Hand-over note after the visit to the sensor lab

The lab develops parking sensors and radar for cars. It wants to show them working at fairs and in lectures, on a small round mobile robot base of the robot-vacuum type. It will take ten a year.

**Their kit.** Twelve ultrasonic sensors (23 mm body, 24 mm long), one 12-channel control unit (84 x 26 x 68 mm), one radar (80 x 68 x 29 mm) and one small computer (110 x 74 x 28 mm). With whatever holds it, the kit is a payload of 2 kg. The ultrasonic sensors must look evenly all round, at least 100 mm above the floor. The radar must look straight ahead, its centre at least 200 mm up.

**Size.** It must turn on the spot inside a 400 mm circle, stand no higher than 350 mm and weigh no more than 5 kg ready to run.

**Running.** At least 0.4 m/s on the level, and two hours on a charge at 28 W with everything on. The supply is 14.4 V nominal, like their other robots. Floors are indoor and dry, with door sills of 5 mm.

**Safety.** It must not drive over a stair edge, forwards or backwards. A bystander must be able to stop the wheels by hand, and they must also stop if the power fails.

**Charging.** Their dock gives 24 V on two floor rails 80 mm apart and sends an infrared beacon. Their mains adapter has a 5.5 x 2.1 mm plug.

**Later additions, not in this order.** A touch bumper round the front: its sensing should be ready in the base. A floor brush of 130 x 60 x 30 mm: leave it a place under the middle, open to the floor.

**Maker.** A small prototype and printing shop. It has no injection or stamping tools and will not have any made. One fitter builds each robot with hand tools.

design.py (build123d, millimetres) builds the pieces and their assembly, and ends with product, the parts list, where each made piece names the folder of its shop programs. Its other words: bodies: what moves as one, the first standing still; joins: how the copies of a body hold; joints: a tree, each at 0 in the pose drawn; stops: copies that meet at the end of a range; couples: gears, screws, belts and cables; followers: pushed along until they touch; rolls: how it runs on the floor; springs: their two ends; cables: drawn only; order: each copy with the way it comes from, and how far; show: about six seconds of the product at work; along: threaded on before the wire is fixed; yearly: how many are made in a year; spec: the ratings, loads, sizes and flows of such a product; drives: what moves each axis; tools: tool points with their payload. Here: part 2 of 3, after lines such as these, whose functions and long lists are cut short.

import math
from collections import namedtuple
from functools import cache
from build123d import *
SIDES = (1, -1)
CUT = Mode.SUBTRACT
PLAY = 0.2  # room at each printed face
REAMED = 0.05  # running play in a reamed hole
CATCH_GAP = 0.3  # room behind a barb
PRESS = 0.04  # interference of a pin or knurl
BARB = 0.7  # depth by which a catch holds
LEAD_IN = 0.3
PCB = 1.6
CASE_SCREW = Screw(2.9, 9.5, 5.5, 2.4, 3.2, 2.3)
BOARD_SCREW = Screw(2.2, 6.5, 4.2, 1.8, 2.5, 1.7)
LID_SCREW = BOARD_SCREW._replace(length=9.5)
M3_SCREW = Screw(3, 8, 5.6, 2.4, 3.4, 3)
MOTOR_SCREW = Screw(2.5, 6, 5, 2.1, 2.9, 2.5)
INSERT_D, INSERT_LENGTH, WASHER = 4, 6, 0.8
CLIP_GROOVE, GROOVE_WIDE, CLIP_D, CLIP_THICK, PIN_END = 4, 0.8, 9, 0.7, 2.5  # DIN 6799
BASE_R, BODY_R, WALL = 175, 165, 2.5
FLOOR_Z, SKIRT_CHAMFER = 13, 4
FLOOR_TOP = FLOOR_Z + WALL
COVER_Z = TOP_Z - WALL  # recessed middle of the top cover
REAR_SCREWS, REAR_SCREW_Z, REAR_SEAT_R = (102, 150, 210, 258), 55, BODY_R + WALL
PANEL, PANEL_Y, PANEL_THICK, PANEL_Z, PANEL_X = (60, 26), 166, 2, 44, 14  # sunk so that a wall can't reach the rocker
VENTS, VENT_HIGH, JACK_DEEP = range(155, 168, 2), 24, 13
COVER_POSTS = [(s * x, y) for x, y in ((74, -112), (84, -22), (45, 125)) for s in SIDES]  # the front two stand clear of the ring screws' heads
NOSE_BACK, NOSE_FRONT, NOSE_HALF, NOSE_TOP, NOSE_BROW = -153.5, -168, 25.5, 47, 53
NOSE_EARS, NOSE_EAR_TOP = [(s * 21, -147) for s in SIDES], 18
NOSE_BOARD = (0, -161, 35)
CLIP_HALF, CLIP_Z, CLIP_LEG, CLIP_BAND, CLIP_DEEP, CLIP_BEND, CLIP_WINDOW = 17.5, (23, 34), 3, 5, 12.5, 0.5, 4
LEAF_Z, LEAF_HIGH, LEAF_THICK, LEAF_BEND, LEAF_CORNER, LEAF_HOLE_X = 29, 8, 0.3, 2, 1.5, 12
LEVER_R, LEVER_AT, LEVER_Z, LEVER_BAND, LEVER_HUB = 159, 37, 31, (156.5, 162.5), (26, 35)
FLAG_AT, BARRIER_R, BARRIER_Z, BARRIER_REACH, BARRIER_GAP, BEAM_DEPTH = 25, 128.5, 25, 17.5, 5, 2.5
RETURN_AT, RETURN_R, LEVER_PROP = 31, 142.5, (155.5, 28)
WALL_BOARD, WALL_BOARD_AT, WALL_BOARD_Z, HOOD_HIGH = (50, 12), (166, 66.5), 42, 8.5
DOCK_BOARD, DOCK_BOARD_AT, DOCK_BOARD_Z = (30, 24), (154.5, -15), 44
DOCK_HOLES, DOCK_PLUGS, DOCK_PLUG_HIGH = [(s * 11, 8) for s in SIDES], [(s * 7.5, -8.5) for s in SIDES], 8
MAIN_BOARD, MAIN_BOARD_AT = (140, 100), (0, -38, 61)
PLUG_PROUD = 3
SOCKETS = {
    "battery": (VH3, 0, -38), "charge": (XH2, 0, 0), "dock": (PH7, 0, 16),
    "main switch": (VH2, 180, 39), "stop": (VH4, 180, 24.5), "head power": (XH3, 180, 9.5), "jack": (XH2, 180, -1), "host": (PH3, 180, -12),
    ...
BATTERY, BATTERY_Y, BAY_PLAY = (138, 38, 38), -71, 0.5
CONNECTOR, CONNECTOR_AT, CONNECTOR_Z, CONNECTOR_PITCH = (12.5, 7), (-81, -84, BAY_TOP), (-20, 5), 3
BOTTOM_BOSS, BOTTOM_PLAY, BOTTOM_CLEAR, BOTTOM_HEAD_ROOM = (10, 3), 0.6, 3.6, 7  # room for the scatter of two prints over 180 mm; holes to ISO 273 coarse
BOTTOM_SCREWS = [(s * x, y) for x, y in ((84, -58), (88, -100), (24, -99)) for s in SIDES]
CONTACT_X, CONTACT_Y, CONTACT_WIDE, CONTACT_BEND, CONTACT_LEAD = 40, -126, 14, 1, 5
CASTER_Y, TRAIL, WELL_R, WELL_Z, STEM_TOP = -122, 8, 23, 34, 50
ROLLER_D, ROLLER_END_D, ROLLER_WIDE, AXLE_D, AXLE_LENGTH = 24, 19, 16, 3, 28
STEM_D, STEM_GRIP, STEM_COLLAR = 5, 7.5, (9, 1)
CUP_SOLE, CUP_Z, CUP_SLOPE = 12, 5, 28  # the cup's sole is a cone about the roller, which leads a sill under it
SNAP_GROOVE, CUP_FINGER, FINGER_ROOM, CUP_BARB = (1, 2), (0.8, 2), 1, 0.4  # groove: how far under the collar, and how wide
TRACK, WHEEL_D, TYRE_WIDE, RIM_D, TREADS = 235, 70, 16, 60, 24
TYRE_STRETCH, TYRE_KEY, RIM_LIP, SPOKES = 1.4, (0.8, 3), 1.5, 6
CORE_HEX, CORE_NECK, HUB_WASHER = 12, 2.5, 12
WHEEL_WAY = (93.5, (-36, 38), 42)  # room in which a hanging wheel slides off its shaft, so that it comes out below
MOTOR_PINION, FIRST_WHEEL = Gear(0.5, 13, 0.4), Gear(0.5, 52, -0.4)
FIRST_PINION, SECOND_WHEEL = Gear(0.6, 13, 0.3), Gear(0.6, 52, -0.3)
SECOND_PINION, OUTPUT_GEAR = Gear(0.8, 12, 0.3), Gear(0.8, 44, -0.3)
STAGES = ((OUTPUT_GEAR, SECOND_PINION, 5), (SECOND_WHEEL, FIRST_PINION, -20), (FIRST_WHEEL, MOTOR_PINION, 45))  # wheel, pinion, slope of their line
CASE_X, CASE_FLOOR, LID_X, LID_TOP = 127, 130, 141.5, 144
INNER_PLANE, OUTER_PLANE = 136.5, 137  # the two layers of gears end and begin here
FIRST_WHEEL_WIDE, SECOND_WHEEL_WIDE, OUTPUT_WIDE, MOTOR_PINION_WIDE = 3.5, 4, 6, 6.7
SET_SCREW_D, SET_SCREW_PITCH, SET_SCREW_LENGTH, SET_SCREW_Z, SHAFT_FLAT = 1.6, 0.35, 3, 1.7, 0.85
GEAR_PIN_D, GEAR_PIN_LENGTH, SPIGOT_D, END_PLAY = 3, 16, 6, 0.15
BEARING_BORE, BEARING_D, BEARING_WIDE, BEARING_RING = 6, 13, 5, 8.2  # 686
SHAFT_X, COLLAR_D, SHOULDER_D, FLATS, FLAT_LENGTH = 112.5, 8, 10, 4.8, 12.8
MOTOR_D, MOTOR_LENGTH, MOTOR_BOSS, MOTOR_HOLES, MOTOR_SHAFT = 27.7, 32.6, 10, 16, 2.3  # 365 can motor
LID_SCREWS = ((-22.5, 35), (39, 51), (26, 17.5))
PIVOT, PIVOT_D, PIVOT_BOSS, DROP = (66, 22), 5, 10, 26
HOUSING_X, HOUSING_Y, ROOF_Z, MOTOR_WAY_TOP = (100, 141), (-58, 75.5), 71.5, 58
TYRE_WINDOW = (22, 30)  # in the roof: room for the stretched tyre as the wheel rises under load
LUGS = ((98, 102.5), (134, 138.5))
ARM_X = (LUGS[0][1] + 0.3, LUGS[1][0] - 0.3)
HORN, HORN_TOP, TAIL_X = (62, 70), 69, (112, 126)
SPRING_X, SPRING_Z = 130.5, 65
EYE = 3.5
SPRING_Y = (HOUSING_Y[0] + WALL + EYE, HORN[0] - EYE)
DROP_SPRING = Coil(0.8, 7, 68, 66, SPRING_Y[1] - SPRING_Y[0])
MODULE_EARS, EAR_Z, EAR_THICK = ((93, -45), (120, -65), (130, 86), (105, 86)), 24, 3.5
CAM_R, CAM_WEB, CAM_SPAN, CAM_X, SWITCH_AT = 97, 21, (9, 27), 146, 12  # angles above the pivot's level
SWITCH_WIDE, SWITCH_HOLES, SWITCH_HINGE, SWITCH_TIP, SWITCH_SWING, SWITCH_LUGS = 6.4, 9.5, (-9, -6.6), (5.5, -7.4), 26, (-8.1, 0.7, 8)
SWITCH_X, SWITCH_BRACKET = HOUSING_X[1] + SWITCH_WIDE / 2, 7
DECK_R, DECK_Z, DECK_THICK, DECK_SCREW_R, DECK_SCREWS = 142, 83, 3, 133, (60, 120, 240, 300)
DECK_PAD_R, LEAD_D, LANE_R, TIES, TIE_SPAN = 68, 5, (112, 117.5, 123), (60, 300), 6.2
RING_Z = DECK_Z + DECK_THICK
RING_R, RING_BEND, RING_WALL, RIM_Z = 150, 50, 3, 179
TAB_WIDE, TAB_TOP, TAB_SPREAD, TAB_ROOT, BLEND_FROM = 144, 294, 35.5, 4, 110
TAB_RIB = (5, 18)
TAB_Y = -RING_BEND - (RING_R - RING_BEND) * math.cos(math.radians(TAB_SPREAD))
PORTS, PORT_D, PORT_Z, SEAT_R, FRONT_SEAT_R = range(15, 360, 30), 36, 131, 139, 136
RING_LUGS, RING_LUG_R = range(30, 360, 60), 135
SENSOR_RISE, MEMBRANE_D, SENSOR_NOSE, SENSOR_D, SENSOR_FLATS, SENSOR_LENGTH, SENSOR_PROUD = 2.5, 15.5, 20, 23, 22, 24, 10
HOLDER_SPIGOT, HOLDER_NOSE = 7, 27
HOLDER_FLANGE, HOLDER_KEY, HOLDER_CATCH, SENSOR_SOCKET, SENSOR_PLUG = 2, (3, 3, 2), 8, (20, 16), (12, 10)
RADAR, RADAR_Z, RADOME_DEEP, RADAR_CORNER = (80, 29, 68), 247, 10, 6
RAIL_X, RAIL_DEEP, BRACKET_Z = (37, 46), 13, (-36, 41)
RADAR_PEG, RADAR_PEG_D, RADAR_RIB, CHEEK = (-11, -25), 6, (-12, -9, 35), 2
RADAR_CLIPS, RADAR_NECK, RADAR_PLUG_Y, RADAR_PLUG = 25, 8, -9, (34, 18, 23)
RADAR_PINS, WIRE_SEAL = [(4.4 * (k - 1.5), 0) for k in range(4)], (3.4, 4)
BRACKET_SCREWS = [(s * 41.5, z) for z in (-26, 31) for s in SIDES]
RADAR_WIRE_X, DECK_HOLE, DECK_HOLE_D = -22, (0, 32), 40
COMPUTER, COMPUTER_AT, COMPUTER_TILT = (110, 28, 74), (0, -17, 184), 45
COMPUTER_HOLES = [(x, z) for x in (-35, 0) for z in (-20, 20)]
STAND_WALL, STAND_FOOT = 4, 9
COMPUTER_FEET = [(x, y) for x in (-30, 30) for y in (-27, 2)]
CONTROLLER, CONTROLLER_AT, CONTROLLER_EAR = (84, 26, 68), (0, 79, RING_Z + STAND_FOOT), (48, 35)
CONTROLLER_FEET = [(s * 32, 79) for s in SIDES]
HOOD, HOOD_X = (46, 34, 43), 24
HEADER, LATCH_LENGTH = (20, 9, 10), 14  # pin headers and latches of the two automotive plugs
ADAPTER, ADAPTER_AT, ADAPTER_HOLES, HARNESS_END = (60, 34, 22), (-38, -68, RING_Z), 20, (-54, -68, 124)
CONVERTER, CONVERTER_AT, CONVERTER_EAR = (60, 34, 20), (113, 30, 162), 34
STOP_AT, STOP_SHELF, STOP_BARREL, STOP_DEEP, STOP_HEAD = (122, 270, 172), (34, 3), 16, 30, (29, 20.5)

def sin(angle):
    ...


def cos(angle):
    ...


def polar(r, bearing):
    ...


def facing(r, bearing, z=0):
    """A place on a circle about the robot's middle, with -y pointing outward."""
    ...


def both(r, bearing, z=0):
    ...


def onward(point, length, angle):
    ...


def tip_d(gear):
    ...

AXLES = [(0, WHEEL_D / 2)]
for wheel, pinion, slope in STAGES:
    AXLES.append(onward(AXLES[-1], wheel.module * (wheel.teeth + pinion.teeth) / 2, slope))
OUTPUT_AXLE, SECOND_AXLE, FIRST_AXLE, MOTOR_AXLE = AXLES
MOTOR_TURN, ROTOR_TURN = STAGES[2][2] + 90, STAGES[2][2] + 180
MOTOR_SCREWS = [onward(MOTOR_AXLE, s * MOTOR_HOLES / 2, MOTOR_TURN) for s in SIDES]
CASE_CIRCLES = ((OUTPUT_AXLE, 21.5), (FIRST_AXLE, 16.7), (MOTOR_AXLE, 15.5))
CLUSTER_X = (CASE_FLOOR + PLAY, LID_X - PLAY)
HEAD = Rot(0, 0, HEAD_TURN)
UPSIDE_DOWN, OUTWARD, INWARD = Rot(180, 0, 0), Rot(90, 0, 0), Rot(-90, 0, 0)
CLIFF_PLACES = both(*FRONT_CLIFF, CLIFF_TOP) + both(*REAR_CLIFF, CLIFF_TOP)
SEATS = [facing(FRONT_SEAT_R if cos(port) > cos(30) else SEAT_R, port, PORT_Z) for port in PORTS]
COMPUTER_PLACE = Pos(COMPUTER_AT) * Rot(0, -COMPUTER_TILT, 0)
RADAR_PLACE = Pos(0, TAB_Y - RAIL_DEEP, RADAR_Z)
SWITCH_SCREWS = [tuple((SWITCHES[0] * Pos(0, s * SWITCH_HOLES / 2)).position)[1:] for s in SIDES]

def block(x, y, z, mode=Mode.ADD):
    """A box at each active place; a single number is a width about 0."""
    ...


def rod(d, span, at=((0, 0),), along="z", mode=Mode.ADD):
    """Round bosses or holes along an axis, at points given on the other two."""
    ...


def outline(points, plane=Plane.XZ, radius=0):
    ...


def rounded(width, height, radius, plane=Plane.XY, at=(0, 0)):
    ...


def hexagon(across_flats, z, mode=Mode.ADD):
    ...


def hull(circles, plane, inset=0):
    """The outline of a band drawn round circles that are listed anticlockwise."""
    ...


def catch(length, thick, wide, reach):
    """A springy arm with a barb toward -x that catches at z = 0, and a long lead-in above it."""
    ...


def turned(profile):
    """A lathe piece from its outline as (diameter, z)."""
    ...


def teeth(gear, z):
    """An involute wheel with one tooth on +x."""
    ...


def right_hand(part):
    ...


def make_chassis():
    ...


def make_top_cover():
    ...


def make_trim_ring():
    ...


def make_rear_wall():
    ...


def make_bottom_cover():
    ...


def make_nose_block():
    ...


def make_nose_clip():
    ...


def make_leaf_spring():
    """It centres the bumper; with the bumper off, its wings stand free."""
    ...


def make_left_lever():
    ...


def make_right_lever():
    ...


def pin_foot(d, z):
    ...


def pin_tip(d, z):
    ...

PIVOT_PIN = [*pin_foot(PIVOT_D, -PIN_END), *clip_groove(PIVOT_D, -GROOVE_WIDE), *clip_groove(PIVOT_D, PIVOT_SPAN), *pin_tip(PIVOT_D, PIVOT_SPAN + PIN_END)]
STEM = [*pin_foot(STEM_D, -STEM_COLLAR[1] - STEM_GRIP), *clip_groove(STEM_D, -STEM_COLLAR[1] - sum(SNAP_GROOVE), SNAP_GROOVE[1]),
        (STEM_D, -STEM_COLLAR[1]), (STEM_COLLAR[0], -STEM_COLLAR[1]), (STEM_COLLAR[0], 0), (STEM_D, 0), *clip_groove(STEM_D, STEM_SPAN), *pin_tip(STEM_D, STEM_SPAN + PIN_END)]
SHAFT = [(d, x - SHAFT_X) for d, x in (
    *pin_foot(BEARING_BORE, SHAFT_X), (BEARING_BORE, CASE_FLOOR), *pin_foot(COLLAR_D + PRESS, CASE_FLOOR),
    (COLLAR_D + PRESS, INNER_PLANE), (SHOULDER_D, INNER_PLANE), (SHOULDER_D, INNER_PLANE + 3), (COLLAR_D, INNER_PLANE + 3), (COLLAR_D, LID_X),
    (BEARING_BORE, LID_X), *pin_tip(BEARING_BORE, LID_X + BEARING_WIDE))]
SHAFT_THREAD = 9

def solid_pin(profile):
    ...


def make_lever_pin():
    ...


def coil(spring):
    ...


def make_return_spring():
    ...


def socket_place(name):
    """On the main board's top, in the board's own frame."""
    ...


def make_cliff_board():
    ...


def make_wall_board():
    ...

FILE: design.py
# Caster

@cache
def make_caster_cup():
    top, bore_r, (thick, wide) = WELL_Z - STEM_COLLAR[1], (STEM_D + PLAY) / 2, CUP_FINGER
    root, groove, tip_r = top - STEM_GRIP - 1, top - sum(SNAP_GROOVE), STEM_D / 2 - CUP_BARB
    rim = onward((CUP_SOLE, CUP_Z), WELL_R + TRAIL, CUP_SLOPE)
    with BuildPart() as cup:
        revolve(outline([(0, CUP_Z), (CUP_SOLE, CUP_Z), rim, (rim[0], top), (0, top)], Plane.XZ.offset(-TRAIL)), Axis((0, TRAIL, 0), (0, 0, 1)))
        rod(2 * WELL_R - 3, (0, top - 5), mode=Mode.INTERSECT)
        rod(14, (top - 5, top))
        rod(ROLLER_D + 2, (-ROLLER_WIDE / 2 - PLAY, ROLLER_WIDE / 2 + PLAY), [(TRAIL, ROLLER_D / 2)], "x", CUT)
        block(ROLLER_WIDE + 2 * PLAY, (TRAIL, WELL_R), (0, ROLLER_D - 2), CUT)
        block(ROLLER_WIDE + 2 * PLAY, (TRAIL - ROLLER_D / 2 - 0.5, TRAIL), (0, ROLLER_D / 2), CUT)
        rod(AXLE_D - PRESS, (-WELL_R, WELL_R), [(TRAIL, ROLLER_D / 2)], "x", CUT)
        # Socket of the stem, with two fingers whose barbs slope both ways: the cup pulls off by hand for cleaning
        rod(2 * bore_r, (root + 0.5, top), mode=CUT)
        block(2 * (bore_r + thick + FINGER_ROOM), wide + 2 * FINGER_ROOM, (root, top), CUT)
        finger = outline([(bore_r, root), (bore_r + thick, root), (bore_r + thick, top - 0.5), (bore_r, top - 0.5), (tip_r, groove + 0.9), (tip_r, groove + 0.5), (bore_r, groove)])
        for turn in (0, 180):
            extrude(finger.rotate(Axis.Z, turn), wide / 2, both=True)
    return cup.part


@cache
def make_caster_stem():
    with BuildPart() as stem:
        solid_pin(STEM)
    return stem.part


ROLLER_BORE = AXLE_D + 0.1


@cache
def make_roller():
    half = ROLLER_WIDE / 2
    with BuildPart() as roller:
        with BuildSketch(Plane.XZ):
            with BuildLine():
                ThreePointArc((ROLLER_END_D / 2, -half), (ROLLER_D / 2, 0), (ROLLER_END_D / 2, half))
                Polyline((ROLLER_END_D / 2, half), (ROLLER_BORE / 2, half), (ROLLER_BORE / 2, -half), (ROLLER_END_D / 2, -half))
            make_face()
        revolve(axis=Axis.Z)
    return roller.part


# Wheel modules

def case_plate(x):
    """The gear case's outline, with an ear for the front screw."""
    extrude(hull(list(CASE_CIRCLES), Plane.YZ.offset(x[0])), x[1] - x[0], dir=(1, 0, 0))
    rod(7, x, LID_SCREWS[:1], "x")


def spring_eye(y, way):
    """A tab with the hole that a hook of the tension spring hangs in."""
    with Locations((SPRING_X, y, SPRING_Z)):
        block(2, (-way * EYE, 0), 8)
        block(2, (0, way * 3), 4.4)
        rod(1.6, (-1, 1), along="x", mode=CUT)


def lead_in(d, x, at, way):
    """A chamfer at the mouth of a seat that is entered against way."""
    with Locations(Pos(x - way * LEAD_IN / 2, *at) * Rot(0, 90 * way, 0)):
        Cone(d / 2, d / 2 + LEAD_IN, LEAD_IN, mode=CUT)


@cache
def make_left_arm():
    with BuildPart() as arm:
        case_plate((CASE_X, LID_X))
        # Pivot boss, spring horn with its eye, and the tail that ends the drop
        extrude(hull([(FIRST_AXLE, 12), (PIVOT, PIVOT_BOSS / 2 - 0.2), (MOTOR_AXLE, 14)], Plane.YZ.offset(CASE_X)), ARM_X[1] - CASE_X, dir=(1, 0, 0))
        rod(PIVOT_BOSS, ARM_X, [PIVOT], "x")
        block((CASE_X, ARM_X[1]), HORN, (PIVOT[1], HORN_TOP))
        spring_eye(SPRING_Y[1], -1)
        block(TAIL_X, (PIVOT[0], PIVOT[0] + 14), (PIVOT[1] - 2.5, PIVOT[1] + 2.5))
        rod(PIVOT_D + REAMED, ARM_X, [PIVOT], "x", CUT)
        # Room of the gears
        for axle, d in ((OUTPUT_AXLE, tip_d(OUTPUT_GEAR) + 1.7), (SECOND_AXLE, tip_d(SECOND_WHEEL) + 1.7), (FIRST_AXLE, tip_d(FIRST_WHEEL) + 1.7), (MOTOR_AXLE, 22.5)):
            rod(d, (CASE_FLOOR, LID_X), [axle], "x", CUT)
        # Seats of the 686 bearing, the gear pins and the 365 motor's face
        rod(BEARING_D + 5, (CASE_FLOOR - BEARING_WIDE - 1.5, CASE_X), [OUTPUT_AXLE], "x")
        rod(BEARING_D, (CASE_FLOOR - BEARING_WIDE, CASE_FLOOR), [OUTPUT_AXLE], "x", CUT)
        lead_in(BEARING_D, CASE_FLOOR, OUTPUT_AXLE, 1)
        rod(BEARING_D - 2, (CASE_X - 6, CASE_FLOOR), [OUTPUT_AXLE], "x", CUT)
        rod(GEAR_PIN_D - PRESS, (CASE_X, CASE_FLOOR), [FIRST_AXLE, SECOND_AXLE], "x", CUT)
        rod(MOTOR_BOSS + REAMED, (CASE_X, CASE_FLOOR), [MOTOR_AXLE], "x", CUT)
        rod(MOTOR_SCREW.clear, (CASE_X, CASE_FLOOR), MOTOR_SCREWS, "x", CUT)
        rod(LID_SCREW.pilot, (LID_X - 9, LID_X), LID_SCREWS, "x", CUT)
    return arm.part


def make_right_arm():
    return right_hand(make_left_arm())


@cache
def make_left_lid():
    seat = LID_X + BEARING_WIDE + END_PLAY
    with BuildPart() as lid:
        case_plate((LID_X, LID_TOP))
        # Cam that holds the drop switch shut until the wheel is four fifths of the way out
        pivot = Axis((0, *PIVOT), (1, 0, 0))
        cam = [(LID_X, CAM_R - CAM_WEB), (LID_X, CAM_R), (CAM_X, CAM_R), (CAM_X, CAM_R - 3), (LID_TOP, CAM_R - 3), (LID_TOP, CAM_R - CAM_WEB)]
        revolve(outline([(x, PIVOT[0] - r) for x, r in cam], Plane.XY.offset(PIVOT[1])).rotate(pivot, -CAM_SPAN[1]), pivot, CAM_SPAN[1] - CAM_SPAN[0])
        rod(BEARING_D + 5, (LID_TOP, seat + 2), [OUTPUT_AXLE], "x")
        rod(BEARING_D, (LID_X, seat), [OUTPUT_AXLE], "x", CUT)  # 686 bearing
        lead_in(BEARING_D, LID_X, OUTPUT_AXLE, -1)
        rod(BEARING_D - 2, (seat, seat + 0.6), [OUTPUT_AXLE], "x", CUT)
        rod(GEAR_PIN_D + 0.04, (LID_X, LID_TOP), [FIRST_AXLE, SECOND_AXLE], "x", CUT)
        rod(LID_SCREW.clear, (LID_X, LID_TOP), LID_SCREWS, "x", CUT)
    return lid.part


def make_right_lid():
    return right_hand(make_left_lid())


@cache
def make_left_housing():
    (inner, outer), (front, back) = HOUSING_X, HOUSING_Y
    tail_top = onward(PIVOT, 2.5, DROP + 90)
    with BuildPart() as housing:
        extrude(outline([(inner, front), (outer, front), (outer, back - 9.5), (outer - 4, back), (inner, back)], Plane.XY.offset(FLOOR_TOP)),
                ROOF_Z + WALL - FLOOR_TOP, dir=(0, 0, 1))
        block((inner + WALL, outer), (front + WALL, back - WALL), (FLOOR_TOP, ROOF_Z), CUT)
        # Blister that a hanging wheel slides into, way of the motor, and the two lugs of the pivot
        way_x, (way_y, _), way_top = WHEEL_WAY
        block((way_x - WALL, inner), (way_y - WALL, 27), (FLOOR_TOP, way_top + WALL))
        block((way_x, inner + WALL), (way_y, 30), (FLOOR_TOP, way_top), CUT)
        extrude(outline([(27, 0), (PIVOT[0] - 6, 0), (PIVOT[0] - 6, 27.5), (68, 27.5), (68, MOTOR_WAY_TOP), (27, MOTOR_WAY_TOP)], Plane.YZ.offset(inner), 3), WALL, dir=(1, 0, 0), mode=CUT)
        for lug in LUGS:
            rod(PIVOT_BOSS + 1, lug, [PIVOT], "x")
            block(lug, (PIVOT[0], back - WALL + 1), (PIVOT[1] - 5.5, PIVOT[1] + 5.5))
        rod(PIVOT_D + REAMED, (inner - 5, outer), [PIVOT], "x", CUT)
        # Upper stop for the horn, a column behind each lug with a beam between, spring eye with its ribs, and switch bracket
        block((CASE_X - 1, LUGS[1][0]), (HORN[1], back - WALL), (HORN_TOP - 11, ROOF_Z))
        for column in ((inner, TAIL_X[0] - 2), (CASE_X, outer - 4)):
            block(column, (back - WALL, back + 5), (FLOOR_TOP, HORN_TOP - 3))
        block((inner, outer - 4), (back - WALL, back + 5), (HORN_TOP - 13, HORN_TOP - 3))
        block((inner, inner + 6), (WHEEL_D / 4, back), (MOTOR_WAY_TOP, ROOF_Z))
        spring_eye(SPRING_Y[0], 1)
        block((CASE_X - 3, outer), (front + WALL, SPRING_Y[0] - 1), (SPRING_Z + 2, ROOF_Z))
        block((outer - 4, outer), (front + WALL, back - 10), (SPRING_Z + 1, ROOF_Z))
        block((outer - SWITCH_BRACKET, outer), (front + WALL, SWITCH_SCREWS[0][0] + 2.4), (SWITCH_SCREWS[1][1] - 4, SWITCH_SCREWS[0][1] + 4))
        rod(BOARD_SCREW.pilot, (outer - SWITCH_BRACKET, outer), SWITCH_SCREWS, "x", CUT)
        # Four ears, the rear two behind the lugs, and windows over the spring and the tyre
        for (x, y), turn in zip(MODULE_EARS, (0, 90, -90, -90)):
            with Locations(Pos(x, y, EAR_Z) * Rot(0, 0, turn)):
                rod(9, (0, EAR_THICK))
                block((0, 8), 9, (0, EAR_THICK))
                rod(CASE_SCREW.clear, (0, EAR_THICK), mode=CUT)
        extrude(rounded(10, 112, 3, Plane.XY.offset(ROOF_Z), (SPRING_X - 1.5, 4)), WALL, mode=CUT)
        extrude(rounded(*TYRE_WINDOW, 3, Plane.XY.offset(ROOF_Z), (TRACK / 2, OUTPUT_AXLE[0])), WALL, mode=CUT)
        # Lower stop for the tail
        block((TAIL_X[0] - 1, LUGS[1][0]), (back - WALL, back + 3), (PIVOT[1], PIVOT[1] + 24))
        extrude(outline([tail_top, onward(tail_top, 18, DROP), (back + 6, 0), (PIVOT[0], 0)], Plane.YZ.offset(TAIL_X[0] - 1)), TAIL_X[1] - TAIL_X[0] + 2, dir=(1, 0, 0), mode=CUT)
    return housing.part


def make_right_housing():
    return right_hand(make_left_housing())


@cache
def make_pivot_pin():
    with BuildPart() as pin:
        solid_pin(PIVOT_PIN)
    return pin.part


@cache
def make_suspension_spring():
    return coil(DROP_SPRING)


# Blanks of the gears: teeth, their width, bore, length of the spigot
Blank = namedtuple("Blank", "gear wide bore spigot")
BLANKS = {
    "motor_pinion": Blank(MOTOR_PINION, MOTOR_PINION_WIDE, MOTOR_SHAFT + 0.02, 0),
    "first_wheel": Blank(FIRST_WHEEL, FIRST_WHEEL_WIDE, SPIGOT_D, 0),
    "first_pinion": Blank(FIRST_PINION, CLUSTER_X[1] - INNER_PLANE, GEAR_PIN_D + 0.04, INNER_PLANE - CLUSTER_X[0]),
    "second_wheel": Blank(SECOND_WHEEL, SECOND_WHEEL_WIDE, SPIGOT_D, 0),
    "second_pinion": Blank(SECOND_PINION, OUTER_PLANE - CLUSTER_X[0], GEAR_PIN_D + 0.04, CLUSTER_X[1] - OUTER_PLANE),
    "output_gear": Blank(OUTPUT_GEAR, OUTPUT_WIDE, COLLAR_D, 0),
}


@cache
def gear_piece(blank):
    with BuildPart() as gear:
        extrude(teeth(blank.gear, 0), blank.wide, dir=(0, 0, 1))
        if blank.spigot:
            solid_pin([(SPIGOT_D + PRESS, blank.wide), *pin_tip(SPIGOT_D + PRESS, blank.wide + blank.spigot)])  # knurled
        rod(blank.bore, (0, blank.wide + blank.spigot), mode=CUT)
    return gear.part


@cache
def make_motor_pinion():
    with BuildPart() as pinion:
        add(gear_piece(BLANKS["motor_pinion"]))
        rod(SET_SCREW_D, (0, tip_d(MOTOR_PINION)), [(0, SET_SCREW_Z)], "x", CUT)
    return pinion.part


def make_first_wheel():
    return gear_piece(BLANKS["first_wheel"])


def make_first_pinion():
    return gear_piece(BLANKS["first_pinion"])


def make_second_wheel():
    return gear_piece(BLANKS["second_wheel"])


def make_second_pinion():
    return gear_piece(BLANKS["second_pinion"])


def make_output_gear():
    return gear_piece(BLANKS["output_gear"])


@cache
def make_output_shaft():
    with BuildPart() as shaft:
        solid_pin(SHAFT)
        for s in SIDES:
            block(BEARING_BORE, (s * FLATS / 2, s * BEARING_BORE), (0, FLAT_LENGTH), CUT)
        rod(M3_SCREW.d, (0, SHAFT_THREAD), mode=CUT)
    return shaft.part


HUB_SEAT, HUB_NOSE = SHAFT_X - 0.5 - TRACK / 2, CASE_FLOOR - BEARING_WIDE - TRACK / 2
CORE_BORE, CORE_FLATS = BEARING_BORE + REAMED, FLATS + REAMED


@cache
def make_hub_core():
    """It takes the shaft's flats and the screw's clamp, and hands the torque to the hub by its hexagon."""
    with BuildPart() as core:
        solid_pin([*pin_foot(BEARING_RING, HUB_SEAT), (BEARING_RING, HUB_NOSE)])
        hexagon(CORE_HEX, (HUB_SEAT + CORE_NECK, HUB_NOSE - CORE_NECK))
        with BuildSketch(Plane.XY.offset(HUB_SEAT)):
            Circle(CORE_BORE / 2)
            Rectangle(CORE_BORE, CORE_FLATS, mode=Mode.INTERSECT)
        extrude(amount=HUB_NOSE - HUB_SEAT, mode=CUT)
    return core.part


@cache
def make_wheel_hub():
    half, face, bore, lip_d = TYRE_WIDE / 2, HUB_NOSE - CORE_NECK, BEARING_RING - 2 * PRESS, RIM_D + 2 * RIM_LIP
    with BuildPart() as hub:
        # Dished web, rim with a flange inboard and a lip outboard of the tyre, and a collar that laps the bearing boss
        turned([(bore, HUB_SEAT), (HUB_WASHER + 1, HUB_SEAT), (HUB_WASHER + 1, -half - 1.5), (RIM_D + 4, -half - 1.5), (RIM_D + 4, -half), (RIM_D, -half),
                (RIM_D, half - RIM_LIP), (lip_d, half - RIM_LIP), (lip_d, half - 0.5), (lip_d - 1, half),
                (RIM_D - 5, half), (RIM_D - 5, 1 - half), (22, 1 - half), (22, half), (19, half), (19, face), (bore, face)])
        with PolarLocations(0, SPOKES):
            block((10, RIM_D / 2 - 2), 2, (-half, half - 3))
            block((RIM_D / 2 - 1, RIM_D / 2 + TYRE_KEY[0]), TYRE_KEY[1], (-half, half - 1))
        hexagon(CORE_HEX - 2 * PRESS, (HUB_SEAT + CORE_NECK, face), CUT)
        with Locations((0, 0, face - 0.75)):
            Cone(CORE_HEX / 2 - 0.3, CORE_HEX / 2 + 1.2, 1.5, mode=CUT)
    return hub.part


@cache
def make_tyre():
    with BuildPart() as tyre:
        rod(WHEEL_D, (-TYRE_WIDE / 2, TYRE_WIDE / 2))
        rod(RIM_D - TYRE_STRETCH, (-TYRE_WIDE / 2, TYRE_WIDE / 2), mode=CUT)
        rod(RIM_D + 2 * RIM_LIP - TYRE_STRETCH, (TYRE_WIDE / 2 - RIM_LIP, TYRE_WIDE / 2), mode=CUT)
        with PolarLocations(RIM_D / 2, SPOKES):
            block(2 * TYRE_KEY[0], TYRE_KEY[1], TYRE_WIDE, CUT)
        for s in SIDES:
            with PolarLocations(WHEEL_D / 2, TREADS, start_angle=s * 90 / TREADS):
                block(3.6, 2.6, (0, s * TYRE_WIDE / 2), CUT)
    return tyre.part


# Sensor head

def ring_section(z, inset=0):
    """Twelve round corners; toward the rim the two front ones draw apart into the flat of the tab."""
    rise = min(max((z - BLEND_FROM) / (RIM_Z - BLEND_FROM), 0), 1)
    spread = PORTS[0] + (TAB_SPREAD - PORTS[0]) * rise * rise * (3 - 2 * rise)
    return hull([(polar(RING_R - RING_BEND, bearing), RING_BEND) for bearing in (spread, *PORTS[1:-1], -spread)], Plane.XY.offset(z), inset)


def ring_body(inset):
    with BuildPart() as body:
        loft([ring_section(RING_Z + (RIM_Z - RING_Z) * step / 8, inset) for step in range(9)])
        extrude(ring_section(RIM_Z, inset), TAB_TOP - RIM_Z, dir=(0, 0, 1))
    return body.part


@cache
def make_sensor_ring():
    with BuildPart() as room:
        add(ring_body(RING_WALL))
        # Left standing inside the wall: the tab's rib, port collars, foot lugs, and the shelves of the converter and the stop button
        back = TAB_Y + RING_WALL
        extrude(outline([(-RING_R, RING_Z), (back, RING_Z), (back + TAB_RIB[1], RIM_Z - 20), (back + TAB_RIB[1], RIM_Z), (back + 2, TAB_TOP - 6), (-RING_R, TAB_TOP - 6)], Plane.YZ),
                TAB_RIB[0] / 2, both=True, mode=CUT)
        with Locations(*SEATS):
            rod(PORT_D + 9, (-20, 0), along="y", mode=CUT)
        with Locations(*[facing(RING_LUG_R, bearing, RING_Z) for bearing in RING_LUGS]):
            block(14, (-20, 7), (0, 10), CUT)
        with Locations(facing(*CONVERTER_AT)):
            block(2 * CONVERTER_EAR + 10, (-40, 6), (-4, 0), CUT)
            rod(7, (-7.5, 0), [(s * CONVERTER_EAR, 0) for s in SIDES], mode=CUT)
        shelf, thick = STOP_SHELF
        with Locations(facing(*STOP_AT)):
            block(shelf, (-shelf, shelf / 2), (-thick, 0), CUT)
        for s in SIDES:
            gusset = outline([(shelf / 2, -thick), (-shelf, -thick), (-shelf, -thick - 22)], Plane.YZ.offset(s * (shelf - thick) / 2))
            extrude(facing(*STOP_AT) * gusset, thick / 2, both=True, mode=CUT)
    with BuildPart() as ring:
        add(ring_body(0))
        add(room.part, mode=CUT)
        for s in SIDES:
            extrude(outline([(s * TAB_WIDE / 2, RIM_Z + PLAY), (s * BASE_R, RIM_Z + PLAY), (s * BASE_R, TAB_TOP + 10), (s * TAB_WIDE / 2, TAB_TOP + 10)], radius=TAB_ROOT),
                    BASE_R, both=True, mode=CUT)
        block(2 * BASE_R, (0, BASE_R), (RIM_Z + PLAY, TAB_TOP), CUT)
        with Locations(*SEATS):
            rod(PORT_D, (-20, 0), along="y", mode=CUT)
            block(HOLDER_KEY[0] + 2 * PLAY, (-HOLDER_KEY[1] - PLAY, 0), (-PORT_D / 2 - HOLDER_KEY[2] - PLAY, 0), CUT)
        with Locations(facing(*STOP_AT)):
            rod(STOP_BARREL + 0.3, (-STOP_SHELF[1], 0), mode=CUT)  # hole of a 16 mm panel switch
        rod(INSERT_D, (RING_Z, RING_Z + INSERT_LENGTH + 1.5), [polar(RING_LUG_R, bearing) for bearing in RING_LUGS], mode=CUT)
        with Locations(facing(*CONVERTER_AT)):
            rod(CASE_SCREW.pilot, (-7.5, 0), [(s * CONVERTER_EAR, 0) for s in SIDES], mode=CUT)
        rod(M3_SCREW.clear, (TAB_Y - 1, TAB_Y + RING_WALL + 1), [(x, RADAR_Z + z) for x, z in BRACKET_SCREWS], "y", CUT)
    return ring.part


@cache
def make_sensor_holder():
    with BuildPart() as holder:
        rod(PORT_D + 7, (0, HOLDER_FLANGE), along="y")
        rod(PORT_D - 0.5, (-HOLDER_SPIGOT, 0), along="y")
        rod(HOLDER_NOSE, (-SENSOR_PROUD, -HOLDER_SPIGOT), [(0, SENSOR_RISE)], "y")
        fillet(holder.edges().filter_by(GeomType.CIRCLE).sort_by(Axis.Y)[0], 1.2)
        rod(SENSOR_NOSE + 2 * PLAY, (-SENSOR_PROUD, HOLDER_FLANGE), [(0, SENSOR_RISE)], "y", CUT)
        # Key for the ring, a stiff sleeve whose slot keys the sensor by its plug, and two catches in the sleeve's gaps
        block(HOLDER_KEY[0], (-HOLDER_KEY[1], 0), (-PORT_D / 2 - HOLDER_KEY[2], 1 - PORT_D / 2))
        with Locations((0, HOLDER_FLANGE, SENSOR_RISE)):
            rod(HOLDER_NOSE, (0, SENSOR_LENGTH - 2), along="y")
            rod(SENSOR_D + 2 * PLAY, (0, SENSOR_LENGTH), along="y", mode=CUT)
            block(PORT_D, (0, SENSOR_LENGTH), HOLDER_CATCH + 1.2, CUT)
        with Locations((0, SENSOR_SOCKET[0], SENSOR_RISE)):
            block(SENSOR_PLUG[0] + 2 * PLAY, SENSOR_PLUG[1] + 1, (-PORT_D, 0), CUT)
        with Locations(Pos(0, HOLDER_FLANGE + SENSOR_LENGTH + CATCH_GAP, SENSOR_RISE) * INWARD):
            with PolarLocations(SENSOR_FLATS / 2 + PLAY, 2):
                add(catch(SENSOR_LENGTH + 1, 2, HOLDER_CATCH, BARB + PLAY))
    return holder.part

@cache
def make_radar_bracket():
    (low, high), cheek, peg_z = BRACKET_Z, RAIL_X[1] - CHEEK, RADAR_PEG[1]
    rib_front, _, rib_top = RADAR_RIB
    with BuildPart() as bracket:
        block(2 * RAIL_X[1], (RAIL_DEEP - 3, RAIL_DEEP), (low, RADAR[2] / 2))
        for s in SIDES:
            # Rail, and at its foot a springy cheek with a ramp and a socket for the radar's peg
            extrude(outline([(RAIL_DEEP, low), (0, low), (0, high), (RAIL_DEEP, high)], Plane.YZ.offset(s * RAIL_X[0]), 2.5), RAIL_X[1] - RAIL_X[0], dir=(s, 0, 0))
            extrude(outline([(5, low), (-17, low), (-17, peg_z + 3.5), (-11, peg_z + 5), (-7, peg_z + 5), (-2, peg_z + 8.5), (5, peg_z + 8.5)], Plane.YZ.offset(s * cheek), 1.5), CHEEK, dir=(s, 0, 0))
            block((s * (RAIL_X[0] - 9), s * (RAIL_X[0] + 3)), (-14, RAIL_DEEP), (low, 1 - RADAR[2] / 2 - 0.1))
            rod(RADAR_PEG_D + 2 * PLAY, (s * cheek, s * (cheek + 1)), [RADAR_PEG], "x", CUT)
            extrude(outline([(s * cheek, -17), (s * (cheek + 1), -17), (s * cheek, -15)], Plane.XY.offset(RADAR_PEG[1])), RADAR_PEG_D / 2 + 0.5, both=True, mode=CUT)
        # Ribbed top catch
        block(25, (RAIL_DEEP - 3, RAIL_DEEP), (0, rib_top + 3))
        extrude(outline([(RAIL_DEEP, rib_top + PLAY), (rib_front - CATCH_GAP, rib_top + PLAY), (rib_front - CATCH_GAP, rib_top - BARB), (rib_front - 1.2, rib_top - BARB),
                         (rib_front - 5, rib_top + 1.2), (rib_front - 5, rib_top + 3), (RAIL_DEEP, rib_top + 3)], Plane.YZ), 12.5, both=True)
        for x in range(-11, 12, 5):
            extrude(outline([(RAIL_DEEP, rib_top + 2), (rib_front, rib_top + 2), (RAIL_DEEP - 8, rib_top + 4.2), (RAIL_DEEP, rib_top + 4.2)], Plane.YZ.offset(x)), 2, dir=(1, 0, 0))
        rod(INSERT_D, (RAIL_DEEP - INSERT_LENGTH - 1.5, RAIL_DEEP), BRACKET_SCREWS, "y", CUT)
    return bracket.part


ADAPTER_FEET = [(ADAPTER_AT[0] + s * ADAPTER_HOLES, ADAPTER_AT[1]) for s in SIDES]
DECK_HOLES = [(M3_SCREW.clear, point) for point in [*(polar(RING_LUG_R, bearing) for bearing in RING_LUGS), *(polar(DECK_SCREW_R, bearing) for bearing in DECK_SCREWS),
                                                    *COMPUTER_FEET, *CONTROLLER_FEET, *ADAPTER_FEET]] + [(DECK_HOLE_D, DECK_HOLE)]
DECK_HOLES += [(3, polar(LANE_R[0] + s * TIE_SPAN / 2, bearing)) for bearing in TIES for s in SIDES]
DECK_NOTCH = (12, -112)


@cache
def make_deck():
    with BuildPart() as deck:
        with BuildSketch():
            Circle(DECK_R)
            with Locations((RADAR_WIRE_X, DECK_NOTCH[1] - 30)):
                SlotCenterToCenter(60, DECK_NOTCH[0], rotation=90, mode=CUT)
            for d, point in DECK_HOLES:
                with Locations(point):
                    Circle(d / 2, mode=CUT)
        extrude(amount=DECK_THICK)
    return deck.part


def stand_foot(x, y, feet):
    block(x, y, (RING_Z, RING_Z + 3))
    rod(8, (RING_Z, RING_Z + STAND_FOOT), feet)
    rod(CASE_SCREW.pilot, (RING_Z, RING_Z + STAND_FOOT - 1.2), feet, mode=CUT)


@cache
def make_computer_stand():
    back = COMPUTER_AT[1]
    with BuildPart() as stand:
        extrude(outline([(-40, RING_Z), (40, RING_Z), (26, 174), (-12, 208), (-48, 176)], Plane.XZ.offset(-back)), STAND_WALL, dir=(0, 1, 0))
        extrude(outline([(-24, 98), (24, 98), (20, 130), (-26, 130)], Plane.XZ.offset(-back), 6), STAND_WALL, dir=(0, 1, 0), mode=CUT)
        for s in SIDES:
            extrude(outline([(back + 1, RING_Z), (back + 24, RING_Z), (back + 1, 150)], Plane.YZ.offset(s * 21)), 3, dir=(s, 0, 0))
        stand_foot(80, (back - 16, back + 25), COMPUTER_FEET)
        with Locations(COMPUTER_PLACE):
            rod(M3_SCREW.clear, (0, STAND_WALL), COMPUTER_HOLES, "y", CUT)
    return stand.part


@cache
def make_controller_stand():
    _, y, z = CONTROLLER_AT
    posts = [(s * CONTROLLER_EAR[0], z + CONTROLLER_EAR[1]) for s in SIDES]
    with BuildPart() as stand:
        with Locations(*[(x, y) for x, _ in posts]):
            block(10, (-9, 0), (RING_Z, posts[0][1] + 6))
        stand_foot(2 * CONTROLLER_EAR[0] + 10, (y - 14, y + 10), CONTROLLER_FEET)
        rod(CASE_SCREW.pilot, (y - 9, y), posts, "y", CUT)
    return stand.part


# Bought parts

@cache
def make_screw(screw):
    """A pan head with a cross recess; thread-forming screws end in a point."""
    point = 0.8 * screw.d if screw.pilot < screw.d else 0.12 * screw.d
    with BuildPart() as part:
        solid_pin([(0.2 * screw.d if screw.pilot < screw.d else screw.d - 2 * point, -screw.length), (screw.d, point - screw.length), (screw.d, 0),
                   (screw.head, 0), (screw.head, 0.55 * screw.high), (0.62 * screw.head, screw.high)])
        with PolarLocations(0, 2, angular_range=180):
            block(0.5 * screw.head, 0.12 * screw.head, (0.45 * screw.high, screw.high), CUT)
    return part.part


@cache
def make_set_screw():
    with BuildPart() as part:
        solid_pin([(SET_SCREW_D - 0.5, -SET_SCREW_LENGTH), (SET_SCREW_D, 0.25 - SET_SCREW_LENGTH), (SET_SCREW_D, 0)])
        with BuildSketch():
            RegularPolygon(0.35, 6, major_radius=False)
        extrude(amount=-1.2, mode=CUT)
    return part.part


@cache
def make_ring(outer, bore, span):
    with BuildPart() as part:
        rod(outer, span)
        rod(bore, span, mode=CUT)
    return part.part


@cache
def make_e_clip():
    with BuildPart() as part:
        add(make_ring(CLIP_D, CLIP_GROOVE, (0, CLIP_THICK)))
        block((0, CLIP_D), 3.3, (0, CLIP_THICK), CUT)
    return part.part


@cache
def make_motor():
    with BuildPart() as motor:
        rod(MOTOR_D, (-MOTOR_LENGTH, 0))
        fillet(motor.edges().filter_by(GeomType.CIRCLE), 1)
        rod(MOTOR_BOSS, (-MOTOR_LENGTH - 2, 2.5))
        rod(22, (-MOTOR_LENGTH + 3, -5), mode=CUT)
        rod(MOTOR_SHAFT + 0.04, (-MOTOR_LENGTH - 2, 2.5), mode=CUT)
        rod(MOTOR_SCREW.d, (-4, 0), [(s * MOTOR_HOLES / 2, 0) for s in SIDES], mode=CUT)
    return motor.part


@cache
def make_motor_rotor():
    with BuildPart() as rotor:
        rod(MOTOR_SHAFT, (-MOTOR_LENGTH - 8, INNER_PLANE - CASE_X))
        block((SHAFT_FLAT, MOTOR_SHAFT), MOTOR_SHAFT, (3, INNER_PLANE - CASE_X), CUT)
        rod(21, (-MOTOR_LENGTH + 3.1, -5.1))
        rod(16, (-MOTOR_LENGTH - 7.5, -MOTOR_LENGTH - 4.5))  # encoder magnet
    return rotor.part


@cache
def make_encoder():
    with BuildPart() as encoder:
        rod(MOTOR_D - 1, (-PCB, 0))
        rod(MOTOR_BOSS + 0.5, (-PCB, 0), mode=CUT)
        block((9, 14), 14, (-PCB - 4.8, -PCB))
        with PolarLocations(10, 2, start_angle=135, angular_range=180):
            block(2, 4, (-PCB - 5, -PCB))  # two Hall sensors in quadrature
    return encoder.part


@cache
def make_drop_switch():
    with BuildPart() as switch:
        block(SWITCH_WIDE, 19.8, (SWITCH_HINGE[1], 2.9))
        with Locations(*[(0, y) for y in SWITCH_LUGS]):
            block(3, 0.5, (2.9, 6.4))
        rod(2.4, (-4, 4), [(s * SWITCH_HOLES / 2, 0) for s in SIDES], "x", CUT)
    return switch.part


@cache
def make_switch_lever():
    (y, z), (tip_y, tip_z) = SWITCH_HINGE, SWITCH_TIP
    with BuildPart() as lever:
        extrude(outline([(y, z), (y, z - 0.6), SWITCH_TIP, (tip_y, tip_z + 0.3), (y + 0.5, z - 0.3), (y + 0.5, z)], Plane.YZ), 1.8, both=True)
        block(2.5, (-3.5, -1.5), (z - 0.5, z))
    return lever.part


@cache
def make_light_barrier():
    with BuildPart() as barrier:
        block(7, (-BARRIER_REACH, -3.5), (0, 12))
        block(7, (-4, 3.5), (0, 1.6))
        block(7, (-BARRIER_REACH, 8 - BARRIER_REACH), (LEVER_Z - BARRIER_Z - BARRIER_GAP / 2, LEVER_Z - BARRIER_Z + BARRIER_GAP / 2), CUT)
        rod(BOARD_SCREW.clear, (0, 2), mode=CUT)
    return barrier.part


@cache
def make_battery():
    with BuildPart() as pack:
        extrude(rounded(BATTERY[1], BATTERY[2], 9, Plane.YZ, (0, BATTERY[2] / 2)), BATTERY[0] / 2, both=True)
    return pack.part


@cache
def make_battery_connector():
    # The pack's latching half pulls out below, but is drawn in one with the panel half
    half = CONNECTOR[0] / 2
    with BuildPart() as connector:
        block(*CONNECTOR, CONNECTOR_Z)
        block(CONNECTOR[0] + 4.5, CONNECTOR[1], (-1.5, 0))
        block(4, (0, CONNECTOR[1] / 2 + 2), (CONNECTOR_Z[0] + 1, -8))  # latch of the pack's half
        for s in SIDES:
            extrude(outline([(s * half, WALL), (s * (half + PLAY + BARB), WALL), (s * half, CONNECTOR_Z[1])]), 2, both=True)
    return connector.part


@cache
def make_cable_tie():
    high = DECK_THICK + 2 * LEAD_D + 0.5
    with BuildPart() as tie:
        extrude(rounded(TIE_SPAN + 1, high + 2, 1.2, Plane.YZ, (0, high / 2)), 1.25, both=True)
        block(4.5, 4.5, (high, high + 4))
        block(5, TIE_SPAN - 1, (0, high), CUT)
    return tie.part


@cache
def make_rocker():
    with BuildPart() as switch:
        block(19, 12.7, (-11, 0))
        block(21, 15, (0, 2))
        extrude(outline([(-8.3, 2), (8.3, 2), (8.3, 5.1), (0, 3.1), (-8.3, 3.1)]), 5, both=True)
        with Locations((-3.5, 0), (3.5, 0)):
            block(0.8, 4.8, (-17.1, -11))
        for s in SIDES:
            extrude(outline([(s * 9.4, -2), (s * 10.1, -2), (s * 9.4, -7)]), 3, both=True)
    return switch.part


@cache
def make_jack():  # 5.5 x 2.1 panel jack
    with BuildPart() as jack:
        solid_pin([(6.5, -JACK_DEEP), (6.5, -8), (8, -8), (8, 0), (10, 0), (10, 2)])
        rod(5.7, (-7, 2), mode=CUT)
        rod(2.1, (-7, 1))
    return jack.part


@cache
def make_jack_nut():
    with BuildPart() as nut:
        hexagon(13, (0, 4))
        rod(8, (0, 4), mode=CUT)
    return nut.part


@cache
def make_stop_button():
    # Its head latches when it is hit and turns to let go, but is drawn in one with its body
    head_d, high = STOP_HEAD
    with BuildPart() as button:
        solid_pin([(STOP_BARREL - 2, -STOP_DEEP), (STOP_BARREL - 2, -12), (STOP_BARREL, -12), (STOP_BARREL, 0), (STOP_BARREL + 5, 0), (STOP_BARREL + 5, 4),
                   (STOP_BARREL, 4), (STOP_BARREL, high - 9), (head_d, high - 9), (head_d, high)])
        fillet(button.edges().filter_by(GeomType.CIRCLE).sort_by(Axis.Z)[-1], 4)
    return button.part


@cache
def make_beacon_receiver():  # TSOP382
    with BuildPart() as receiver:
        block(5, 2.8, (0, 7))
        with Locations((0, -1.4, 4.5)):
            Sphere(2)
    return receiver.part


@cache
def make_plug(plug):
    # A side-entry header about the middle of its pins; its keyed plug pulls out, but is drawn in one with it
    wide = (plug.pins - 1) * plug.pitch + plug.ends
    with BuildPart() as part:
        block(wide, (-plug.deep, 1.4), (0, plug.high))
        block(wide - 1, (-plug.deep - PLUG_PROUD, 0), (0.3, plug.high - 0.5))
        block(2, (-plug.deep - PLUG_PROUD, -plug.deep), (1, plug.high + 0.3))
    return part.part


@cache
def make_dock_plug():
    # A top-entry header; its plug pulls out, but is drawn in one with it
    with BuildPart() as part:
        block(13.9, 4.5, (0, 6))
        block(12, 4, (6, DOCK_PLUG_HIGH - 1))
        block(13.8, 4.5, (DOCK_PLUG_HIGH - 1, DOCK_PLUG_HIGH))
    return part.part


@cache
def make_ultrasonic_sensor():
    depth, drop = SENSOR_SOCKET
    with BuildPart() as sensor:
        rod(SENSOR_D, (HOLDER_FLANGE, HOLDER_FLANGE + SENSOR_LENGTH), along="y")
        block(SENSOR_FLATS, (0, 30), SENSOR_D, Mode.INTERSECT)
        with Locations((0, depth)):
            block(*SENSOR_PLUG, (-drop, 0))  # keyed plug
        rod(SENSOR_NOSE, (0.5 - SENSOR_PROUD, HOLDER_FLANGE), along="y")
        rod(MEMBRANE_D, (-SENSOR_PROUD, HOLDER_FLANGE), along="y", mode=CUT)
    return sensor.part


@cache
def make_membrane():
    with BuildPart() as membrane:
        rod(MEMBRANE_D, (-SENSOR_PROUD, HOLDER_FLANGE), along="y")
        chamfer(membrane.edges().filter_by(GeomType.CIRCLE).sort_by(Axis.Y)[0], 0.4)
    return membrane.part


RADAR_CLIP_PLACES = [Rot(0, turn, 0) * Pos(s * RADAR_CLIPS, -RADAR[1], RADAR[2] / 2) for turn in (0, 180) for s in SIDES]


@cache
def make_radome():
    wide, deep, high = RADAR
    with BuildPart() as radome:
        extrude(rounded(wide, high, RADAR_CORNER, Plane.XZ.offset(deep - RADOME_DEEP)), RADOME_DEEP)
        fillet(radome.faces().sort_by(Axis.Y)[0].edges(), 3)
        extrude(rounded(65, 23, 5, Plane.XZ.offset(deep), (0, -9)), -0.6, mode=CUT)
        with Locations(*[(s * 10, -deep, high / 2) for s in SIDES]):
            block(3, (0, 1.5), (-7, 0), CUT)
        extrude(outline([(-deep, high / 2 - 3.5), (4 - deep, high / 2), (-deep, high / 2)], Plane.YZ), 10, both=True, mode=CUT)  # bevel between the notches
        with Locations(*RADAR_CLIP_PLACES):
            block(20, (0, 5), (-2.5, 0), CUT)
        block(27, (RADAR_PLUG_Y - 11, RADAR_PLUG_Y + 7), (-high / 2 - RADAR_NECK, -high / 2 + 1))
        with Locations(*[(s * 8, RADAR_PLUG_Y - 11, -high / 2 - RADAR_NECK) for s in SIDES]):
            block(1.5, (-1, 0), (0, RADAR_NECK + 1))
        with Locations((0, RADAR_PLUG_Y, -high / 2 - RADAR_NECK)):
            block(*HEADER[:2], (-HEADER[2], 0))
            block(9, (6, 7), (1.9, 5), CUT)
    return radome.part


@cache
def make_radar_housing():
    wide, deep, high = RADAR
    with BuildPart() as housing:
        extrude(rounded(wide - 2, high - 2, RADAR_CORNER - 1, Plane.XZ), deep - RADOME_DEEP)
        with GridLocations(8, 1, 9, 1):
            block(3, (0, 8), 54)  # cooling fins
        block(20, RADAR_RIB[:2], (0, RADAR_RIB[2]))
        for s in SIDES:
            rod(RADAR_PEG_D, (s * 30, s * (RAIL_X[1] - CHEEK + BARB)), [RADAR_PEG], "x")
            block((s * (wide / 2 - 3), s * wide), (-6, 0), (14, 23), CUT)
    return housing.part


@cache
def make_radar_clip():
    with BuildPart() as clip:
        block(20, (4, 5), (-2.5, -2))
        for s in SIDES:
            extrude(rounded(4.5, 2.8, 1.2, Plane.YZ.offset(s * 5), (2.5, -1.1)), 5, dir=(s, 0, 0))
    return clip.part


@cache
def make_radar_plug():
    wide, deep, high = RADAR_PLUG
    with BuildPart() as plug:
        extrude(rounded(wide, deep, 1.5), -high)
        with Locations(*[(x, -deep / 2, -high) for x in (-9, 0, 9)]):
            block(5, 3, (0, 5), CUT)
        rod(WIRE_SEAL[0], (-high - WIRE_SEAL[1], -high), RADAR_PINS)
        with Locations(*[(s * wide / 2, 0, z) for s in SIDES for z in (-10, -19)]):
            block(3, 9, 5, CUT)
        block(HEADER[0] + PLAY, HEADER[1] + PLAY, (-HEADER[2] - PLAY, 0), CUT)
        block(10, (6.2, deep), (2 - LATCH_LENGTH, 0), CUT)
        with Locations(Pos(0, 7 + PLAY, 2) * Rot(0, 0, 90)):
            add(catch(LATCH_LENGTH + 0.5, 1.5, 8, BARB + PLAY))
    return plug.part


@cache
def make_computer():
    long, deep, high = COMPUTER
    with BuildPart() as computer:
        extrude(rounded(long - 4, high - 4, 3, Plane.XZ.offset(0)), deep - 2)
        # Seam of its lid, and four chamfered corner blocks
        with BuildSketch(Plane.XZ.offset(deep - 6)):
            Rectangle(long, high)
            RectangleRounded(long - 5.6, high - 5.6, 2.2, mode=CUT)
        extrude(amount=0.8, mode=CUT)
        with Locations(*[(a * (long / 2 - 11), 0, b * (high / 2 - 11)) for a in SIDES for b in SIDES]):
            block(22, (-deep, 0), 22)
        chamfer(computer.edges().group_by(Axis.Y)[0], 1.5)
        with GridLocations(7, 1, 8, 1):
            block(3, (-deep, 4 - deep), high - 14, CUT)
        with Locations(*[(x, -deep / 2, 2 - high / 2) for x in (-22, 0, 22)]):
            block(14, 8, (-12, 0))  # plugs
        rod(M3_SCREW.d, (-6, 0), COMPUTER_HOLES, "y", CUT)
    return computer.part


@cache
def make_controller():
    wide, deep, high = CONTROLLER
    with BuildPart() as controller:
        extrude(rounded(wide, deep, 4), high)
        with Locations(*[(s * CONTROLLER_EAR[0], 0, CONTROLLER_EAR[1]) for s in SIDES]):
            block(14, (0, WALL), 12)
            rod(CASE_SCREW.clear, (0, WALL), along="y", mode=CUT)
        with Locations((HOOD_X, 0, high)):
            block(*HEADER[:2], (0, HEADER[2]))
            for s in SIDES:
                block(9, (s * (deep / 2 - 1), s * deep / 2), (-LATCH_LENGTH - 3, 0.1 - LATCH_LENGTH), CUT)
    return controller.part


@cache
def make_harness_hood():
    wide, deep, high = HOOD
    with BuildPart() as hood:
        extrude(outline([(-wide / 2 + 8, 0), (wide / 2, 0), (wide / 2, high - 7), (wide / 2 - 5, high - 3), (-2, high - 3), (-4, high), (-wide / 2 + 4, high), (-wide / 2, high - 8), (-wide / 2 + 8, 14)], radius=2),
                deep / 2, both=True)
        # Locking lever on its pivot
        extrude(hull([((-14, high - 9), 7.5), ((-7, high - 16), 8), ((3, high - 21), 5), ((14, high - 21), 4)], Plane.XZ.offset(deep / 2)), 2.5)
        with BuildSketch(Plane.XZ.offset(deep / 2 + 2.5)):
            with BuildLine() as track:
                ThreePointArc((-18, high - 10), (-11, high - 18), (0, high - 22))
            SlotArc(track.edges()[0], 2.4)
        extrude(amount=-1.5, mode=CUT)
        rod(7, (-deep / 2 - 4, 0), [(-12, high - 9)], "y")
        rod(3.5, (-deep / 2 - 4, -deep / 2), [(-12, high - 9)], "y", CUT)
        extrude(rounded(13, 8, 3, Plane.XZ.offset(deep / 2), (12, high - 11)), -4, mode=CUT)
        block((0, 13), (3 - deep / 2, 7 - deep / 2), (high - 5, high), CUT)  # slot of its latch
        block(HEADER[0] + PLAY, HEADER[1] + PLAY, (0, HEADER[2] + PLAY), CUT)
        with Locations(*[Rot(0, 0, s * 90) * Pos(CONTROLLER[1] / 2 + PLAY, 0, -LATCH_LENGTH) * UPSIDE_DOWN for s in SIDES]):
            add(catch(LATCH_LENGTH + 0.5, 1.5, 8, BARB + PLAY))
    return hood.part


@cache
def make_bus_adapter():
    with BuildPart() as adapter:
        extrude(rounded(*ADAPTER[:2], 4), ADAPTER[2])
        rod(29, (ADAPTER[2], HARNESS_END[2] - ADAPTER_AT[2]), [(HARNESS_END[0] - ADAPTER_AT[0], 0)])
        rod(M3_SCREW.d, (0, 7), [(s * ADAPTER_HOLES, 0) for s in SIDES], mode=CUT)
    return adapter.part


@cache
def make_converter():
    wide, deep, high = CONVERTER
    with BuildPart() as converter:
        block(wide, deep, (0, high))
        block(2 * CONVERTER_EAR + 8, 12, (0, WALL))
        with GridLocations(7.5, 1, 7, 1):
            block(5, deep, (high - 6, high), CUT)
        rod(CASE_SCREW.clear, (0, WALL), [(s * CONVERTER_EAR, 0) for s in SIDES], mode=CUT)
    return converter.part


# Places of the copies

def across(side, x, at, turn=0, way=1):
    """A place on an axle of a wheel module, with z pointing outboard, or inboard if way is -1."""
    return Location(Plane((side * x, *at), x_dir=(0, cos(turn), sin(turn)), z_dir=(side * way, 0, 0)))


def meshed(stage, x_wheel, x_pinion, way=1):
    """Both sides' places of a stage's wheel and pinion, a tooth facing a gap."""
    wheel, _, slope = STAGES[stage]
    return ([across(s, x_wheel, AXLES[stage], slope + 180 / wheel.teeth) for s in SIDES],
            [across(s, x_pinion, AXLES[stage + 1], slope + 180, way) for s in SIDES])


def plugs_of(kind):
    return [Pos(MAIN_BOARD_AT) * socket_place(name) * make_plug(kind) for name in SOCKETS if SOCKETS[name][0] == kind]


def screws(screw, places):
    return [place * make_screw(screw) for place in places]


OUTPUT_GEARS, SECOND_PINIONS = meshed(0, INNER_PLANE - OUTPUT_WIDE, CLUSTER_X[0])
SECOND_WHEELS, FIRST_PINIONS = meshed(1, OUTER_PLANE, CLUSTER_X[1], -1)
FIRST_WHEELS, MOTOR_PINIONS = meshed(2, INNER_PLANE - FIRST_WHEEL_WIDE, INNER_PLANE - MOTOR_PINION_WIDE)
MOTORS = [across(s, CASE_X, MOTOR_AXLE, MOTOR_TURN) for s in SIDES]
BEARINGS = [across(s, x, OUTPUT_AXLE) for x in (CASE_FLOOR - BEARING_WIDE, LID_X) for s in SIDES]
WHEELS = [across(s, TRACK / 2, OUTPUT_AXLE) for s in SIDES]
WALL_BOARDS = both(*WALL_BOARD_AT, WALL_BOARD_Z)
DOCK = facing(*DOCK_BOARD_AT, DOCK_BOARD_Z)
CONTACTS = [Pos(s * CONTACT_X, CONTACT_Y, FLOOR_Z) * Rot(0, 0, 90) for s in SIDES]
JACK, ROCKER = (Pos(s * PANEL_X, PANEL_Y, PANEL_Z) * INWARD for s in SIDES)
STOP = HEAD * facing(*STOP_AT)
SENSORS = [HEAD * seat * Pos(0, 0, SENSOR_RISE) for seat in SEATS]
RADAR_PLUG_PLACE = RADAR_PLACE * Pos(0, RADAR_PLUG_Y, -RADAR[2] / 2 - RADAR_NECK)
HOOD_PLACE = Pos(CONTROLLER_AT) * Pos(HOOD_X, 0, CONTROLLER[2])
BRACKET_BOLTS = [HEAD * Pos(x, TAB_Y, RADAR_Z + z) * INWARD for x, z in BRACKET_SCREWS]
RING_BOLTS = [HEAD * facing(RING_LUG_R, bearing, RING_Z) * UPSIDE_DOWN for bearing in RING_LUGS]
RADAR_WIRE_WAY = [(-7, -152.5, 164), (-19.5, -152, 145), (-28, -152, 116), (-31, -151.5, 100)]
TAPE_PLACE = Location(Plane((Vector(RADAR_WIRE_WAY[1]) + Vector(RADAR_WIRE_WAY[2])) / 2, z_dir=Vector(RADAR_WIRE_WAY[1]) - Vector(RADAR_WIRE_WAY[2])))
ROLLER_AT = (CASTER_Y + TRAIL, ROLLER_D / 2)

if __name__ == "__main__":
    insert = make_ring(INSERT_D, M3_SCREW.d, (-INSERT_LENGTH, 0))
    assembly = Compound(children=[
        Pos() * make_chassis(),  # Chassis-1
        Pos() * make_top_cover(),  # Top cover-1
        Pos() * make_trim_ring(),  # Trim ring-1
        Pos() * make_rear_wall(),  # Rear wall-1
        Pos() * make_bottom_cover(),  # Bottom cover-1
        *screws(CASE_SCREW, [Pos(*post, COVER_Z) for post in COVER_POSTS]),  # Cover screw
        *screws(CASE_SCREW, [facing(REAR_SEAT_R, bearing, REAR_SCREW_Z) * OUTWARD for bearing in REAR_SCREWS]),  # Rear screw
        *screws(CASE_SCREW, [Pos(*point, FLOOR_Z + BOTTOM_BOSS[1] - WALL) * UPSIDE_DOWN for point in BOTTOM_SCREWS]),  # Bottom screw
        Pos() * make_nose_block(),  # Nose block-1
        *screws(CASE_SCREW, [Pos(*ear, NOSE_EAR_TOP - WALL) * UPSIDE_DOWN for ear in NOSE_EARS]),  # Nose screw
        Pos(0, NOSE_FRONT, CLIP_Z[0]) * make_nose_clip(),  # Nose clip-1
        Pos(0, NOSE_BACK, LEAF_Z) * make_leaf_spring(),  # Leaf spring-1
        *screws(BOARD_SCREW, [Pos(s * LEAF_HOLE_X, NOSE_BACK - LEAF_THICK, LEAF_Z) * OUTWARD for s in SIDES]),  # Leaf screw
        Pos() * make_left_lever(),  # Left lever-1
        Pos() * make_right_lever(),  # Right lever-1
        *[place * make_lever_pin() for place in both(LEVER_R, LEVER_AT, LEVER_HUB[0] - PLAY)],  # Lever pin
        *[place * OUTWARD * make_return_spring() for place in both(RETURN_R, RETURN_AT, LEVER_Z)],  # Return spring
        *[place * make_light_barrier() for place in both(BARRIER_R, FLAG_AT, BARRIER_Z)],  # Light barrier
        *screws(LID_SCREW, both(BARRIER_R, FLAG_AT, BARRIER_Z + 1.6)),  # Barrier screw
        *[place * UPSIDE_DOWN * make_cliff_board() for place in [*CLIFF_PLACES, Pos(NOSE_BOARD) * Pos(0, 0, PCB)]],  # Cliff board
        *[place * make_wall_board() for place in WALL_BOARDS],  # Wall board
